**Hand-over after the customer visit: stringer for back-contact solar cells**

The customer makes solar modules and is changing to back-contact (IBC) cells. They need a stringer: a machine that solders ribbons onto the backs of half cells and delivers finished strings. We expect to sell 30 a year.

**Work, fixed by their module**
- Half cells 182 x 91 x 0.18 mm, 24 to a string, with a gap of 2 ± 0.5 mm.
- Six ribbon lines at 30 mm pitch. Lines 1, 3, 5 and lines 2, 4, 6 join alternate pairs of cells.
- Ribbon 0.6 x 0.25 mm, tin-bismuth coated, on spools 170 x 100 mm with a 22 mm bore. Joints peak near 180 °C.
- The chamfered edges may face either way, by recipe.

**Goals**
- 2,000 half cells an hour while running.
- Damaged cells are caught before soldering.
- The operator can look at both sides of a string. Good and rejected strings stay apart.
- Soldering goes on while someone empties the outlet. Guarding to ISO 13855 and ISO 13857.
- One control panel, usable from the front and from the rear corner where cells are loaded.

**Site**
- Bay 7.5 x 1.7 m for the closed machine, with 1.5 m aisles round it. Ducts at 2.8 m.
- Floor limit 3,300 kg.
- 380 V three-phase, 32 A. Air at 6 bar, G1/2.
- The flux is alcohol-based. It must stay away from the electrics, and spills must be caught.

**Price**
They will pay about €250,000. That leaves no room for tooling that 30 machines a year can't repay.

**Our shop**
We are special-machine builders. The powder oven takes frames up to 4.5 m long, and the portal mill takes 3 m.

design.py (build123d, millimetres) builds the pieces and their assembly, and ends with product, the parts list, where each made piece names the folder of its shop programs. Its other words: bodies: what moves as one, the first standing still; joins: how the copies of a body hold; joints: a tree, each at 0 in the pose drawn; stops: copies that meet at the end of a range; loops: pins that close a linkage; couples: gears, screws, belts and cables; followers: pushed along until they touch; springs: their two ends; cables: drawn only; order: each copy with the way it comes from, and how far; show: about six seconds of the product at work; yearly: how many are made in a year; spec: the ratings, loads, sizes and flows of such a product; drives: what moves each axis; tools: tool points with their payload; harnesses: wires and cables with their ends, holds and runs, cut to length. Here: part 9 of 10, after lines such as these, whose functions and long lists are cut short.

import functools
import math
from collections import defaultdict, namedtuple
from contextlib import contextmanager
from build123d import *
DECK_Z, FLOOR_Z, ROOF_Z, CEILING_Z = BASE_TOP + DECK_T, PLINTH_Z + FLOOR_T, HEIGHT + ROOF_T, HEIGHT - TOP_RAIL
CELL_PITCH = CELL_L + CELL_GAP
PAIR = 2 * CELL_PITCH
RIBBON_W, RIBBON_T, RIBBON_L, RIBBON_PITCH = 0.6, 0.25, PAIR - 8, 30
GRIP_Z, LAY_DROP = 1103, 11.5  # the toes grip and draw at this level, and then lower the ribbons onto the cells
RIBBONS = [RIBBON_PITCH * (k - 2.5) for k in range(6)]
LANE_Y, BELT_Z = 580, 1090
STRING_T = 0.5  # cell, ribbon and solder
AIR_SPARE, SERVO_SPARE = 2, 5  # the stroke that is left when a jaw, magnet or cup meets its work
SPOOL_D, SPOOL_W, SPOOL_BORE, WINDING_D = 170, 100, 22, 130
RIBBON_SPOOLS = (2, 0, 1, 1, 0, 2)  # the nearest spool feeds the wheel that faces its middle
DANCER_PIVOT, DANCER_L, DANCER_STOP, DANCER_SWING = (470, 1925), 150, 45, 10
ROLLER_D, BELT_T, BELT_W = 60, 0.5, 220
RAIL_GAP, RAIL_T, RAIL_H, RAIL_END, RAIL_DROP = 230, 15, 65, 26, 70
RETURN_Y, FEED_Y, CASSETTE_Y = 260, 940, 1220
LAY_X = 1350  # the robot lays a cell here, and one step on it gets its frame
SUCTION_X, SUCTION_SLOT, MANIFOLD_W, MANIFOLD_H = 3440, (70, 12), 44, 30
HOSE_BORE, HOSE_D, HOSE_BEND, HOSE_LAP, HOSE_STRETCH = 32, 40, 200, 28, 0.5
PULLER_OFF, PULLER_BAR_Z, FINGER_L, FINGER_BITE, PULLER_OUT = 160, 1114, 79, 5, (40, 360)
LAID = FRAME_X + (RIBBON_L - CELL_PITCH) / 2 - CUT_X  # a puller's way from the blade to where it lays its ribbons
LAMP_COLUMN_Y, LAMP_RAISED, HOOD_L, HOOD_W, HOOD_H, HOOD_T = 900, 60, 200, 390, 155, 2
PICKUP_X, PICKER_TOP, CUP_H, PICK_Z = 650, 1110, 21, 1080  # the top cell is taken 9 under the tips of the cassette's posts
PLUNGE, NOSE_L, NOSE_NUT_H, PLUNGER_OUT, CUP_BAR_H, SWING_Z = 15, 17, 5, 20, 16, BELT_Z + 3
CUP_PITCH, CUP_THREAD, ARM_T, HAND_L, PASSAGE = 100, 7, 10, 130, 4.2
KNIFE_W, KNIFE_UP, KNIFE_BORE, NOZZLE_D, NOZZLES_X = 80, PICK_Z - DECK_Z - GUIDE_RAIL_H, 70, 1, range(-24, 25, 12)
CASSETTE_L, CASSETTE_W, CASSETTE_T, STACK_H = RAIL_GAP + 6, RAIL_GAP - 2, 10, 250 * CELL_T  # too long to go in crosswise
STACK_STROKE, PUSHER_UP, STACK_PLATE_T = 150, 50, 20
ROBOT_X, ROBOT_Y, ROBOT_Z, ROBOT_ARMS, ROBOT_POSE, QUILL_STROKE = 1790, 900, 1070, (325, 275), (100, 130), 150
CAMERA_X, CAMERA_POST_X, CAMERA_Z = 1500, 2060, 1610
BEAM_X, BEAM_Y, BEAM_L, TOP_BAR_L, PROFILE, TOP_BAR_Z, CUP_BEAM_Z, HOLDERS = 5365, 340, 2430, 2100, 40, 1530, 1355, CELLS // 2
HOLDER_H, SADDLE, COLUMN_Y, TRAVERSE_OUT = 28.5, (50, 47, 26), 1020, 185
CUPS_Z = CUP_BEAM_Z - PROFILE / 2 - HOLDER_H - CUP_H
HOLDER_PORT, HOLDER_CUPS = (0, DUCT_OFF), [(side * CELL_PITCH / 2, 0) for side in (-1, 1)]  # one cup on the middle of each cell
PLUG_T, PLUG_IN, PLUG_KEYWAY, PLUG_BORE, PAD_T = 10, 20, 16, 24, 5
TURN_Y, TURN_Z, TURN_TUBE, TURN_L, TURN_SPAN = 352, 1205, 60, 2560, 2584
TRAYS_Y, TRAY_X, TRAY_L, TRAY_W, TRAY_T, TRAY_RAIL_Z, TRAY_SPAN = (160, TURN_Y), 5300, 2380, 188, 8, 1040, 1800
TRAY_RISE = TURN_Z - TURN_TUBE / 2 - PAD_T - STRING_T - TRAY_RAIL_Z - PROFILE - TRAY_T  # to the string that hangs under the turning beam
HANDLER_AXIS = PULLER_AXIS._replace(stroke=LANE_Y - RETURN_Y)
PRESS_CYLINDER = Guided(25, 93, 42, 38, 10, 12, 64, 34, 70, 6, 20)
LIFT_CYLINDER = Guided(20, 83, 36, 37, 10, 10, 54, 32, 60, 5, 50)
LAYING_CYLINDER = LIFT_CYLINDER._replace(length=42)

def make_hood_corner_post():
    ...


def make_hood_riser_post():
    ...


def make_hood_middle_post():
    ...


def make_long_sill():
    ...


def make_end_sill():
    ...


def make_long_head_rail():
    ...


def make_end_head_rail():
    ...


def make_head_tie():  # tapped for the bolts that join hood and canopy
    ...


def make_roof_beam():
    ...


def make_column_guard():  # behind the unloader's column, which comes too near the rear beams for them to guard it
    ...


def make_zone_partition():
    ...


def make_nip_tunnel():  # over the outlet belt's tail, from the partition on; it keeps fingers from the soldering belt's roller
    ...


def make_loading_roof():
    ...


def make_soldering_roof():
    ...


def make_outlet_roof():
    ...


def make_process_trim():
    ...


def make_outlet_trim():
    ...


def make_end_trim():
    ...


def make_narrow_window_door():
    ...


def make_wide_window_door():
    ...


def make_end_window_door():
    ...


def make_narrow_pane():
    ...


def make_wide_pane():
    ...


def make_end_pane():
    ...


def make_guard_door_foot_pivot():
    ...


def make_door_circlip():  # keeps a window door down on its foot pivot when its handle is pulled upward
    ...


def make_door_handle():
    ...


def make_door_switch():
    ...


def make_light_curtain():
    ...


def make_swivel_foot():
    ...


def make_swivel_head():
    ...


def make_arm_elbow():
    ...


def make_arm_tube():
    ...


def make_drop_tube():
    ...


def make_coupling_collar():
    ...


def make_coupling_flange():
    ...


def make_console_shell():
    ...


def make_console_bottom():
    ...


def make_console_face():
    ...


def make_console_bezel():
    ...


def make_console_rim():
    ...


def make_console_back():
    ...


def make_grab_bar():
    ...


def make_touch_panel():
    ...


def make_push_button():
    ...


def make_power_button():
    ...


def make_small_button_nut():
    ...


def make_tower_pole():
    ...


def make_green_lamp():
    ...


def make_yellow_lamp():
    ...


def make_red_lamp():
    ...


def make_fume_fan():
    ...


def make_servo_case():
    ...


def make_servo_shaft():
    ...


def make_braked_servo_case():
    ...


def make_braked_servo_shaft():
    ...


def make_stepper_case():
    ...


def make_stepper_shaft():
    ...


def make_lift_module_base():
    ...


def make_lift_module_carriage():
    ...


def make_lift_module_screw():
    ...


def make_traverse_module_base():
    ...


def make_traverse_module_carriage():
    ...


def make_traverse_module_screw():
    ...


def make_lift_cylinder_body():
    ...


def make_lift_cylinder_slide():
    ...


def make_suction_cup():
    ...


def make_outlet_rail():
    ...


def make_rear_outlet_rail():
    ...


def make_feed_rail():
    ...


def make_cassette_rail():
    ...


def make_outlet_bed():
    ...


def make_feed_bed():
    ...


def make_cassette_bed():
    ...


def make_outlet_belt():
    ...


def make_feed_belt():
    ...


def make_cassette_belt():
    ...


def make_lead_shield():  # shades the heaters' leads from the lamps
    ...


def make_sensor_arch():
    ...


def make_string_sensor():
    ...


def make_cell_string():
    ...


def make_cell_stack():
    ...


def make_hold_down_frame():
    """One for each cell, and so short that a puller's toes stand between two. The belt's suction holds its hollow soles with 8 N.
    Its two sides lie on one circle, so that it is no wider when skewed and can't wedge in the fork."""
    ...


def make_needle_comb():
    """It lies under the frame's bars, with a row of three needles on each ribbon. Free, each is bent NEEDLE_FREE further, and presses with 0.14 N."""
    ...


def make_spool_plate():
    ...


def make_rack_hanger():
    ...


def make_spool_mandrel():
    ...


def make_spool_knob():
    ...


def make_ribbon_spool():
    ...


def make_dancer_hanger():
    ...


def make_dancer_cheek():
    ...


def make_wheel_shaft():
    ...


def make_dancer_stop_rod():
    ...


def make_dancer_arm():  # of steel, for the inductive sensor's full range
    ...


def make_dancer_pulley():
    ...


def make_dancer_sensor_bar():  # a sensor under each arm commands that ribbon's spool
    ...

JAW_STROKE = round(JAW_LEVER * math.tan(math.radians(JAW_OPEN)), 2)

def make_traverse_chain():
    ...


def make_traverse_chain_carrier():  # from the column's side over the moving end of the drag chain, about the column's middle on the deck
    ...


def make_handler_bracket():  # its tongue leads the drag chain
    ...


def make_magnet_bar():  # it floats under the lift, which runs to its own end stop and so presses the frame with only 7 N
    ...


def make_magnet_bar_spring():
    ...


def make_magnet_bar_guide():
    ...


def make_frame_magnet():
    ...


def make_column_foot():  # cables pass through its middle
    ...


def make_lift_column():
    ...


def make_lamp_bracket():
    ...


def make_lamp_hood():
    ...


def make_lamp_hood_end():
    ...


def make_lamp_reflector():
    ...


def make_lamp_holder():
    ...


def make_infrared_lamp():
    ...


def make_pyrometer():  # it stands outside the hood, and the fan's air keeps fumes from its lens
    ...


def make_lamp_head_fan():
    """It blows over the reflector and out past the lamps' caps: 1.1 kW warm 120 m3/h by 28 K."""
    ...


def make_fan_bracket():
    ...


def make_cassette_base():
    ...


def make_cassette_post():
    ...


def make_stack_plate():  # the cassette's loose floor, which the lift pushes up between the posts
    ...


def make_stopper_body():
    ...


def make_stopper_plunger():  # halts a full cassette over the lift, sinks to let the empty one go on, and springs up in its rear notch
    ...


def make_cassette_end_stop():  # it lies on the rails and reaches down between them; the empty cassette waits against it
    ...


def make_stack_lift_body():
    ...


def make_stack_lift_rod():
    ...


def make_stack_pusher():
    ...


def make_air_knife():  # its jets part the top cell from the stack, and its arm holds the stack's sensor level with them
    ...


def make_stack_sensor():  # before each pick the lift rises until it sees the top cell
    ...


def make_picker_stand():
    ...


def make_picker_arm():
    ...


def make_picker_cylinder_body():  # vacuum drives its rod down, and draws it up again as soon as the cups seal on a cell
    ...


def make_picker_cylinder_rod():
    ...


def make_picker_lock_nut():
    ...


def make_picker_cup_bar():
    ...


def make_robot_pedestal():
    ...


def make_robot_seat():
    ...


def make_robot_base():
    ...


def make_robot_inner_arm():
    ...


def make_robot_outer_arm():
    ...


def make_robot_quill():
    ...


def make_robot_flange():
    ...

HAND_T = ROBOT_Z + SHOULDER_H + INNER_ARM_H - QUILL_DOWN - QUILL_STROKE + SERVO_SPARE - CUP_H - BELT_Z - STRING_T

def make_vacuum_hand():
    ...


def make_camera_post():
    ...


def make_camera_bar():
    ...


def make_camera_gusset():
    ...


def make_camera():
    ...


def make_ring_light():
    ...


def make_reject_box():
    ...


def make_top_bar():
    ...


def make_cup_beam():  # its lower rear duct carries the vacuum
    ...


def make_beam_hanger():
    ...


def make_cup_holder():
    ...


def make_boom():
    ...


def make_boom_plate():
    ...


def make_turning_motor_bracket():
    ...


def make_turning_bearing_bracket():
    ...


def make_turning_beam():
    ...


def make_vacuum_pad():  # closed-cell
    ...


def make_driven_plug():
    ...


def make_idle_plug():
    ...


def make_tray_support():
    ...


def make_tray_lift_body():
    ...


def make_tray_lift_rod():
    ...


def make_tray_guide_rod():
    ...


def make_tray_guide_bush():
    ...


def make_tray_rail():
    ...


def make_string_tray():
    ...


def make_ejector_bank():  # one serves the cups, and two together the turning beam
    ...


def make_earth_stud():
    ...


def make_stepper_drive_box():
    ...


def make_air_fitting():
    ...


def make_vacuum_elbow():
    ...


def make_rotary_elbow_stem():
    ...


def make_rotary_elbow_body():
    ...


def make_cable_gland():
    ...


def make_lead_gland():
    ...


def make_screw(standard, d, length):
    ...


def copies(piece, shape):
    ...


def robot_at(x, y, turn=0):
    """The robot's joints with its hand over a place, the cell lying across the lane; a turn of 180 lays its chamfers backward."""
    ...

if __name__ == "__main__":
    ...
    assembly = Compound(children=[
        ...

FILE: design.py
        *copies("Cell string", make_cell_string()),  # Cell string
        *copies("Hold down frame", make_hold_down_frame()),  # Hold down frame
        *copies("Needle comb", make_needle_comb()),  # Needle comb
        *copies("Handler bracket", make_handler_bracket()),  # Handler bracket
        *copies("Lift cylinder body", make_lift_cylinder_body()),  # Lift cylinder body
        *copies("Lift cylinder slide", make_lift_cylinder_slide()),  # Lift cylinder slide
        *copies("Magnet bar spring", make_magnet_bar_spring()),  # Magnet bar spring
        *copies("Magnet bar", make_magnet_bar()),  # Magnet bar
        *copies("Magnet bar guide", make_magnet_bar_guide()),  # Magnet bar guide
        *copies("Frame magnet", make_frame_magnet()),  # Frame magnet
        *copies("Lead gland", make_lead_gland()),  # Lead gland
        *copies("Stopper body", make_stopper_body()),  # Stopper body
        *copies("Stopper plunger", make_stopper_plunger()),  # Stopper plunger
        *copies("Stack lift body", make_stack_lift_body()),  # Stack lift body
        *copies("Stack lift rod", make_stack_lift_rod()),  # Stack lift rod
        *copies("Stack pusher", make_stack_pusher()),  # Stack pusher
        *copies("Cassette bed", make_cassette_bed()),  # Cassette bed
        *copies("Cassette rail", make_cassette_rail()),  # Cassette rail
        *copies("Cassette belt", make_cassette_belt()),  # Cassette belt
        *copies("Cassette end stop", make_cassette_end_stop()),  # Cassette end stop
        *copies("Air knife", make_air_knife()),  # Air knife
        *copies("Air fitting", make_air_fitting()),  # Air fitting
        *copies("Cassette base", make_cassette_base()),  # Cassette base
        *copies("Cassette post", make_cassette_post()),  # Cassette post
        *copies("Stack plate", make_stack_plate()),  # Stack plate
        *copies("Cell stack", make_cell_stack()),  # Cell stack
        *copies("Stack sensor", make_stack_sensor()),  # Stack sensor
        *copies("Feed bed", make_feed_bed()),  # Feed bed
        *copies("Feed rail", make_feed_rail()),  # Feed rail
        *copies("Feed belt", make_feed_belt()),  # Feed belt
        *copies("Picker stand", make_picker_stand()),  # Picker stand
        *copies("Picker arm", make_picker_arm()),  # Picker arm
        *copies("Picker cylinder body", make_picker_cylinder_body()),  # Picker cylinder body
        *copies("Picker cylinder rod", make_picker_cylinder_rod()),  # Picker cylinder rod
        *copies("Picker lock nut", make_picker_lock_nut()),  # Picker lock nut
        *copies("Picker cup bar", make_picker_cup_bar()),  # Picker cup bar
        *copies("Suction cup", make_suction_cup()),  # Suction cup
        *copies("Reject box", make_reject_box()),  # Reject box
        *copies("Column foot", make_column_foot()),  # Column foot
        *copies("Robot pedestal", make_robot_pedestal()),  # Robot pedestal
        *copies("Robot seat", make_robot_seat()),  # Robot seat
        *copies("Robot base", make_robot_base()),  # Robot base
        *copies("Robot inner arm", make_robot_inner_arm()),  # Robot inner arm
        *copies("Robot outer arm", make_robot_outer_arm()),  # Robot outer arm
        *copies("Robot quill", make_robot_quill()),  # Robot quill
        *copies("Robot flange", make_robot_flange()),  # Robot flange
        *copies("Vacuum hand", make_vacuum_hand()),  # Vacuum hand
        *copies("Camera post", make_camera_post()),  # Camera post
        *copies("Camera bar", make_camera_bar()),  # Camera bar
        *copies("Camera gusset", make_camera_gusset()),  # Camera gusset
        *copies("Camera", make_camera()),  # Camera
        *copies("Ring light", make_ring_light()),  # Ring light
        *copies("Lift column", make_lift_column()),  # Lift column
        *copies("Lift module base", make_lift_module_base()),  # Lift module base
        *copies("Lift module carriage", make_lift_module_carriage()),  # Lift module carriage
        *copies("Lift module screw", make_lift_module_screw()),  # Lift module screw
        *copies("Braked servo case", make_braked_servo_case()),  # Braked servo case
        *copies("Braked servo shaft", make_braked_servo_shaft()),  # Braked servo shaft
        *copies("Fan bracket", make_fan_bracket()),  # Fan bracket
        *copies("Fume fan", make_fume_fan()),  # Fume fan
        *copies("Lamp bracket", make_lamp_bracket()),  # Lamp bracket
        *copies("Lamp hood", make_lamp_hood()),  # Lamp hood
        *copies("Lamp hood end", make_lamp_hood_end()),  # Lamp hood end
        *copies("Lamp reflector", make_lamp_reflector()),  # Lamp reflector
        *copies("Lamp holder", make_lamp_holder()),  # Lamp holder
        *copies("Infrared lamp", make_infrared_lamp()),  # Infrared lamp
        *copies("Pyrometer", make_pyrometer()),  # Pyrometer
        *copies("Lamp head fan", make_lamp_head_fan()),  # Lamp head fan
        *copies("Lead shield", make_lead_shield()),  # Lead shield
        *copies("Cable gland", make_cable_gland()),  # Cable gland
        *copies("Earth stud", make_earth_stud()),  # Earth stud
        *copies("Hood corner post", make_hood_corner_post()),  # Hood corner post
        *copies("Hood riser post", make_hood_riser_post()),  # Hood riser post
        *copies("Long sill", make_long_sill()),  # Long sill
        *copies("End sill", make_end_sill()),  # End sill
        *copies("Hood middle post", make_hood_middle_post()),  # Hood middle post
        *copies("Long head rail", make_long_head_rail()),  # Long head rail
        *copies("End head rail", make_end_head_rail()),  # End head rail
        *copies("Head tie", make_head_tie()),  # Head tie
        *copies("Roof beam", make_roof_beam()),  # Roof beam
        *copies("Rack hanger", make_rack_hanger()),  # Rack hanger
        *copies("Spool plate", make_spool_plate()),  # Spool plate
        *copies("Spool mandrel", make_spool_mandrel()),  # Spool mandrel
        *copies("Stepper case", make_stepper_case()),  # Stepper case
        *copies("Stepper shaft", make_stepper_shaft()),  # Stepper shaft
        *copies("Ribbon spool", make_ribbon_spool()),  # Ribbon spool
        *copies("Spool knob", make_spool_knob()),  # Spool knob
        *copies("Stepper drive box", make_stepper_drive_box()),  # Stepper drive box
        *copies("Dancer hanger", make_dancer_hanger()),  # Dancer hanger
        *copies("Dancer cheek", make_dancer_cheek()),  # Dancer cheek
        *copies("Wheel shaft", make_wheel_shaft()),  # Wheel shaft
        *copies("Dancer arm", make_dancer_arm()),  # Dancer arm
        *copies("Dancer pulley", make_dancer_pulley()),  # Dancer pulley
        *copies("Dancer stop rod", make_dancer_stop_rod()),  # Dancer stop rod
        *copies("Dancer sensor bar", make_dancer_sensor_bar()),  # Dancer sensor bar
        *copies("Traverse module base", make_traverse_module_base()),  # Traverse module base
        *copies("Traverse module carriage", make_traverse_module_carriage()),  # Traverse module carriage
        *copies("Traverse module screw", make_traverse_module_screw()),  # Traverse module screw
        *copies("Servo case", make_servo_case()),  # Servo case
        *copies("Servo shaft", make_servo_shaft()),  # Servo shaft
        *copies("Traverse chain", make_traverse_chain()),  # Traverse chain
        *copies("Zone partition", make_zone_partition()),  # Zone partition
        *copies("Outlet bed", make_outlet_bed()),  # Outlet bed
        *copies("Outlet rail", make_outlet_rail()),  # Outlet rail
        *copies("Rear outlet rail", make_rear_outlet_rail()),  # Rear outlet rail
        *copies("Outlet belt", make_outlet_belt()),  # Outlet belt
        *copies("Nip tunnel", make_nip_tunnel()),  # Nip tunnel
        *copies("Sensor arch", make_sensor_arch()),  # Sensor arch
        *copies("String sensor", make_string_sensor()),  # String sensor
        *copies("Tray lift body", make_tray_lift_body()),  # Tray lift body
        *copies("Tray lift rod", make_tray_lift_rod()),  # Tray lift rod
        *copies("Tray guide bush", make_tray_guide_bush()),  # Tray guide bush
        *copies("Tray guide rod", make_tray_guide_rod()),  # Tray guide rod
        *copies("Tray rail", make_tray_rail()),  # Tray rail
        *copies("String tray", make_string_tray()),  # String tray
        *copies("Turning motor bracket", make_turning_motor_bracket()),  # Turning motor bracket
        *copies("Turning beam", make_turning_beam()),  # Turning beam
        *copies("Driven plug", make_driven_plug()),  # Driven plug
        *copies("Idle plug", make_idle_plug()),  # Idle plug
        *copies("Vacuum pad", make_vacuum_pad()),  # Vacuum pad
        *copies("Turning bearing bracket", make_turning_bearing_bracket()),  # Turning bearing bracket
        *copies("Rotary elbow stem", make_rotary_elbow_stem()),  # Rotary elbow stem
        *copies("Rotary elbow body", make_rotary_elbow_body()),  # Rotary elbow body
        *copies("Top bar", make_top_bar()),  # Top bar
        *copies("Beam hanger", make_beam_hanger()),  # Beam hanger
        *copies("Cup beam", make_cup_beam()),  # Cup beam
        *copies("Cup holder", make_cup_holder()),  # Cup holder
        *copies("Vacuum elbow", make_vacuum_elbow()),  # Vacuum elbow
        *copies("Boom", make_boom()),  # Boom
        *copies("Boom plate", make_boom_plate()),  # Boom plate
        *copies("Ejector bank", make_ejector_bank()),  # Ejector bank
        *copies("Traverse chain carrier", make_traverse_chain_carrier()),  # Traverse chain carrier
        *copies("Light curtain", make_light_curtain()),  # Light curtain
        *copies("Tray support", make_tray_support()),  # Tray support
        *copies("Door switch", make_door_switch()),  # Door switch
        *copies("Door handle", make_door_handle()),  # Door handle
        *copies("Guard door foot pivot", make_guard_door_foot_pivot()),  # Guard door foot pivot
        *copies("Narrow window door", make_narrow_window_door()),  # Narrow window door
        *copies("Narrow pane", make_narrow_pane()),  # Narrow pane
        *copies("Door circlip", make_door_circlip()),  # Door circlip
        *copies("Wide window door", make_wide_window_door()),  # Wide window door
        *copies("Wide pane", make_wide_pane()),  # Wide pane
        *copies("End window door", make_end_window_door()),  # End window door
        *copies("End pane", make_end_pane()),  # End pane
        *copies("Loading roof", make_loading_roof()),  # Loading roof
        *copies("Soldering roof", make_soldering_roof()),  # Soldering roof
        *copies("Outlet roof", make_outlet_roof()),  # Outlet roof
        *copies("Tower pole", make_tower_pole()),  # Tower pole
        *copies("Green lamp", make_green_lamp()),  # Green lamp
        *copies("Yellow lamp", make_yellow_lamp()),  # Yellow lamp
        *copies("Red lamp", make_red_lamp()),  # Red lamp
        *copies("End trim", make_end_trim()),  # End trim
        *copies("Process trim", make_process_trim()),  # Process trim
        *copies("Outlet trim", make_outlet_trim()),  # Outlet trim
        *copies("Swivel foot", make_swivel_foot()),  # Swivel foot
        *copies("Swivel head", make_swivel_head()),  # Swivel head
        *copies("Arm tube", make_arm_tube()),  # Arm tube
        *copies("Arm elbow", make_arm_elbow()),  # Arm elbow
        *copies("Drop tube", make_drop_tube()),  # Drop tube
        *copies("Coupling collar", make_coupling_collar()),  # Coupling collar
        *copies("Coupling flange", make_coupling_flange()),  # Coupling flange
        *copies("Console shell", make_console_shell()),  # Console shell
        *copies("Console bottom", make_console_bottom()),  # Console bottom
        *copies("Console face", make_console_face()),  # Console face
        *copies("Console rim", make_console_rim()),  # Console rim
        *copies("Grab bar", make_grab_bar()),  # Grab bar
        *copies("Console bezel", make_console_bezel()),  # Console bezel
        *copies("Touch panel", make_touch_panel()),  # Touch panel
        *copies("Power button", make_power_button()),  # Power button
        *copies("Push button", make_push_button()),  # Push button
        *copies("Small button nut", make_small_button_nut()),  # Small button nut
        *copies("Column guard", make_column_guard()),  # Column guard
        *copies("Console back", make_console_back()),  # Console back
        *copies("Button screw M4x6", make_screw("ISO7380", 4, 6)),  # Button screw M4x6
        *copies("Button screw M4x8", make_screw("ISO7380", 4, 8)),  # Button screw M4x8
        *copies("Button screw M4x12", make_screw("ISO7380", 4, 12)),  # Button screw M4x12
        *copies("Button screw M4x20", make_screw("ISO7380", 4, 20)),  # Button screw M4x20
        *copies("Button screw M5x6", make_screw("ISO7380", 5, 6)),  # Button screw M5x6
        *copies("Button screw M5x8", make_screw("ISO7380", 5, 8)),  # Button screw M5x8
        *copies("Button screw M5x10", make_screw("ISO7380", 5, 10)),  # Button screw M5x10
        *copies("Button screw M8x12", make_screw("ISO7380", 8, 12)),  # Button screw M8x12
        *copies("Button screw M8x20", make_screw("ISO7380", 8, 20)),  # Button screw M8x20
        *copies("Cap screw M3x8", make_screw("ISO4762", 3, 8)),  # Cap screw M3x8
        *copies("Cap screw M4x8", make_screw("ISO4762", 4, 8)),  # Cap screw M4x8
        *copies("Cap screw M4x10", make_screw("ISO4762", 4, 10)),  # Cap screw M4x10
        *copies("Cap screw M4x12", make_screw("ISO4762", 4, 12)),  # Cap screw M4x12
        *copies("Cap screw M4x20", make_screw("ISO4762", 4, 20)),  # Cap screw M4x20
        *copies("Cap screw M4x25", make_screw("ISO4762", 4, 25)),  # Cap screw M4x25
        *copies("Cap screw M4x30", make_screw("ISO4762", 4, 30)),  # Cap screw M4x30
        *copies("Cap screw M4x40", make_screw("ISO4762", 4, 40)),  # Cap screw M4x40
        *copies("Cap screw M5x6", make_screw("ISO4762", 5, 6)),  # Cap screw M5x6
        *copies("Cap screw M5x8", make_screw("ISO4762", 5, 8)),  # Cap screw M5x8
        *copies("Cap screw M5x10", make_screw("ISO4762", 5, 10)),  # Cap screw M5x10
        *copies("Cap screw M5x12", make_screw("ISO4762", 5, 12)),  # Cap screw M5x12
        *copies("Cap screw M5x16", make_screw("ISO4762", 5, 16)),  # Cap screw M5x16
        *copies("Cap screw M5x20", make_screw("ISO4762", 5, 20)),  # Cap screw M5x20
        *copies("Cap screw M5x25", make_screw("ISO4762", 5, 25)),  # Cap screw M5x25
        *copies("Cap screw M5x30", make_screw("ISO4762", 5, 30)),  # Cap screw M5x30
        *copies("Cap screw M5x45", make_screw("ISO4762", 5, 45)),  # Cap screw M5x45
        *copies("Cap screw M5x50", make_screw("ISO4762", 5, 50)),  # Cap screw M5x50
        *copies("Cap screw M6x6", make_screw("ISO4762", 6, 6)),  # Cap screw M6x6
        *copies("Cap screw M6x8", make_screw("ISO4762", 6, 8)),  # Cap screw M6x8
        *copies("Cap screw M6x10", make_screw("ISO4762", 6, 10)),  # Cap screw M6x10
        *copies("Cap screw M6x12", make_screw("ISO4762", 6, 12)),  # Cap screw M6x12
        *copies("Cap screw M6x16", make_screw("ISO4762", 6, 16)),  # Cap screw M6x16
        *copies("Cap screw M6x20", make_screw("ISO4762", 6, 20)),  # Cap screw M6x20
        *copies("Cap screw M6x25", make_screw("ISO4762", 6, 25)),  # Cap screw M6x25
        *copies("Cap screw M6x35", make_screw("ISO4762", 6, 35)),  # Cap screw M6x35
        *copies("Cap screw M6x50", make_screw("ISO4762", 6, 50)),  # Cap screw M6x50
        *copies("Cap screw M6x55", make_screw("ISO4762", 6, 55)),  # Cap screw M6x55
        *copies("Cap screw M8x12", make_screw("ISO4762", 8, 12)),  # Cap screw M8x12
        *copies("Cap screw M8x16", make_screw("ISO4762", 8, 16)),  # Cap screw M8x16
        *copies("Cap screw M8x20", make_screw("ISO4762", 8, 20)),  # Cap screw M8x20
        *copies("Cap screw M8x25", make_screw("ISO4762", 8, 25)),  # Cap screw M8x25
        *copies("Cap screw M8x30", make_screw("ISO4762", 8, 30)),  # Cap screw M8x30
        *copies("Cap screw M8x40", make_screw("ISO4762", 8, 40)),  # Cap screw M8x40
        *copies("Cap screw M10x16", make_screw("ISO4762", 10, 16)),  # Cap screw M10x16
        *copies("Cap screw M10x40", make_screw("ISO4762", 10, 40)),  # Cap screw M10x40
        *copies("Countersunk screw M5x20", make_screw("ISO10642", 5, 20)),  # Countersunk screw M5x20
        *copies("Countersunk screw M6x60", make_screw("ISO10642", 6, 60)),  # Countersunk screw M6x60
        *copies("Hexagon bolt M5x35", make_screw("ISO4017", 5, 35)),  # Hexagon bolt M5x35
        *copies("Set screw M4x6", make_screw("ISO4026", 4, 6)),  # Set screw M4x6
        *copies("Set screw M5x6", make_screw("ISO4026", 5, 6)),  # Set screw M5x6
        *copies("Set screw M5x16", make_screw("ISO4026", 5, 16)),  # Set screw M5x16
        *copies("Set screw M6x8", make_screw("ISO4026", 6, 8)),  # Set screw M6x8
        *copies("Set screw M6x10", make_screw("ISO4026", 6, 10)),  # Set screw M6x10
        *copies("Set screw M6x12", make_screw("ISO4026", 6, 12)),  # Set screw M6x12
    ])

def belt_turn(travel):
    return round(math.degrees(travel / (ROLLER_D / 2)), 1)


def ribbons(joints, first, value):
    """Every second ribbon's spool or dancer."""
    lanes = range(first - 1, len(RIBBONS), 2)
    return {f"{joints} {1 + (RIBBON_SPOOLS[k] + k // 3 * 3 if joints == 'spool' else k)}": value for k in lanes}


def lowered(handler, down=True):
    """A handler's lift runs to its end, and its magnet bar gives by what is left over."""
    return {f"{handler} lift": LIFT_CYLINDER.stroke * down, f"{handler} magnets": AIR_SPARE * down}


LIFTED, PRESSED, GRIPPED, STRETCH, EASE = LAYING_CYLINDER.stroke - LAY_DROP, PRESS_CYLINDER.stroke, PRESS_CYLINDER.stroke - AIR_SPARE, 3, 0.5
SPOOL_TURN, CROSSING = round(math.degrees(RIBBON_L / (WINDING_D / 2))), HANDLER_AXIS.stroke
FRONT, REAR = PULLER_OUT
ON_CELL, STACK_UP = SERVO_SPARE - QUILL_STROKE, PICK_Z - STACK_H - STACK_PLATE_T - DECK_Z - PUSHER_UP - 12
ON_BELT, ON_PAD, ON_TRAY = (z + STRING_T - CUPS_Z for z in (BELT_Z, TURN_Z + TURN_TUBE / 2 + PAD_T, TRAY_RAIL_Z + PROFILE + TRAY_T))
CYCLE = [
    (0.5, {"stack lift": STACK_UP, "front puller": -FRONT, "rear puller lift": LIFTED, "string traverse": LANE_Y - BEAM_Y, "frame remover": CROSSING, **robot_at(CAMERA_X, FEED_Y)}),
    (0.4, {"robot quill": ON_CELL, "picker lift": SWING_Z - PICK_Z, "front puller jaw": JAW_STROKE, "even clamp": GRIPPED, **lowered("frame placer"), **lowered("frame remover"),
           "lamp head": -LAMP_RAISED, "string lift": ON_BELT}),
    (0.4, {"robot quill": 0, "picker lift": 0, **lowered("frame placer", False), **lowered("frame remover", False), "string lift": 0}),
    (0.6, {**robot_at(LAY_X, LANE_Y, 180), "picker": -90, "frame remover": 0, "string traverse": TURN_Y - BEAM_Y, "turning beam": 90}),
    (0.3, {"robot quill": ON_CELL, "string lift": ON_PAD, **lowered("frame remover")}),
    (0.3, {"robot quill": 0, "string lift": 0, **lowered("frame remover", False)}),
    (0.7, {"robot shoulder": 0, "robot elbow": 0, "robot wrist": 0, "picker": 0, "feed belt": belt_turn(PAIR), "string traverse": LANE_Y - BEAM_Y}),
    (0.6, {"front puller": RIBBON_L - STRETCH - FRONT, **ribbons("spool", 1, SPOOL_TURN), **ribbons("dancer", 1, DANCER_SWING - 2), "turning beam": 0, "string lift": ON_BELT}),
    (0.2, {"odd clamp": GRIPPED, **ribbons("dancer", 1, 0)}),
    (0.2, {"front puller": RIBBON_L + EASE - FRONT}),
    (0.1, {"front puller": RIBBON_L - FRONT}),  # slack, the ribbons spring back from the blade
    (0.2, {"cutter": PRESSED}),
    (0.8, {"cutter": 0, "front puller": LAID - FRONT, "rear puller": FRONT - REAR, "turning beam": -90, "string lift": 0}),
    (0.9, {"front puller lift": -LAY_DROP, "rear puller lift": 0, "frame placer": CROSSING, "tray lift": TRAY_RISE, "string traverse": TRAYS_Y[0] - BEAM_Y}),
    (0.4, {**lowered("frame placer"), "rear puller": -REAR, "string lift": ON_TRAY}),
    (0.3, {"front puller jaw": 0, **lowered("frame placer", False), "rear puller jaw": JAW_STROKE}),
    (0.5, {"front puller": LAID + FINGER_BITE + 1 - FRONT, "frame placer": 0, "even clamp": 0, "string lift": 0}),
    (0.4, {"front puller lift": LIFTED, "lamp head": 60}),
    (0.8, {**dict.fromkeys(("soldering belt", "outlet belt"), belt_turn(CELL_PITCH)), "return belt": -belt_turn(PAIR), "tray lift": 0, "string traverse": 0,
           "rear puller": RIBBON_L / 2 - REAR, **ribbons("spool", 2, SPOOL_TURN // 2), **ribbons("dancer", 2, DANCER_SWING - 2)}),
]

PASSAGES = [  # the piece, the pressure over or under the room's in bar, and a place inside each mouth
    ("Air knife-1", 2, (10 - KNIFE_W / 2, 0, KNIFE_UP), (NOZZLES_X[-1], 1 - RAIL_T / 2, KNIFE_UP)),
    ("Picker cup bar-1", 0.6, (-CUP_PITCH / 2, 0, -10), (0, 0, CUP_BAR_H - 1)),
    ("Vacuum hand-1", 0.6, (-CUP_PITCH / 2, 0, -10), (0, 0, HAND_T - 1)),
    ("Cup holder-1", 0.6, (*HOLDER_CUPS[0], -HOLDER_H - 10), (*HOLDER_PORT, -1)),
    ("Suction manifold-1", 0.1, (0, -RAIL_T - 10, 0), (0, MANIFOLD_W / 2, -MANIFOLD_H / 2 - HOSE_LAP - 10)),
]
product = {
    "name": "IBC solar cell stringer",
    "yearly": 30,
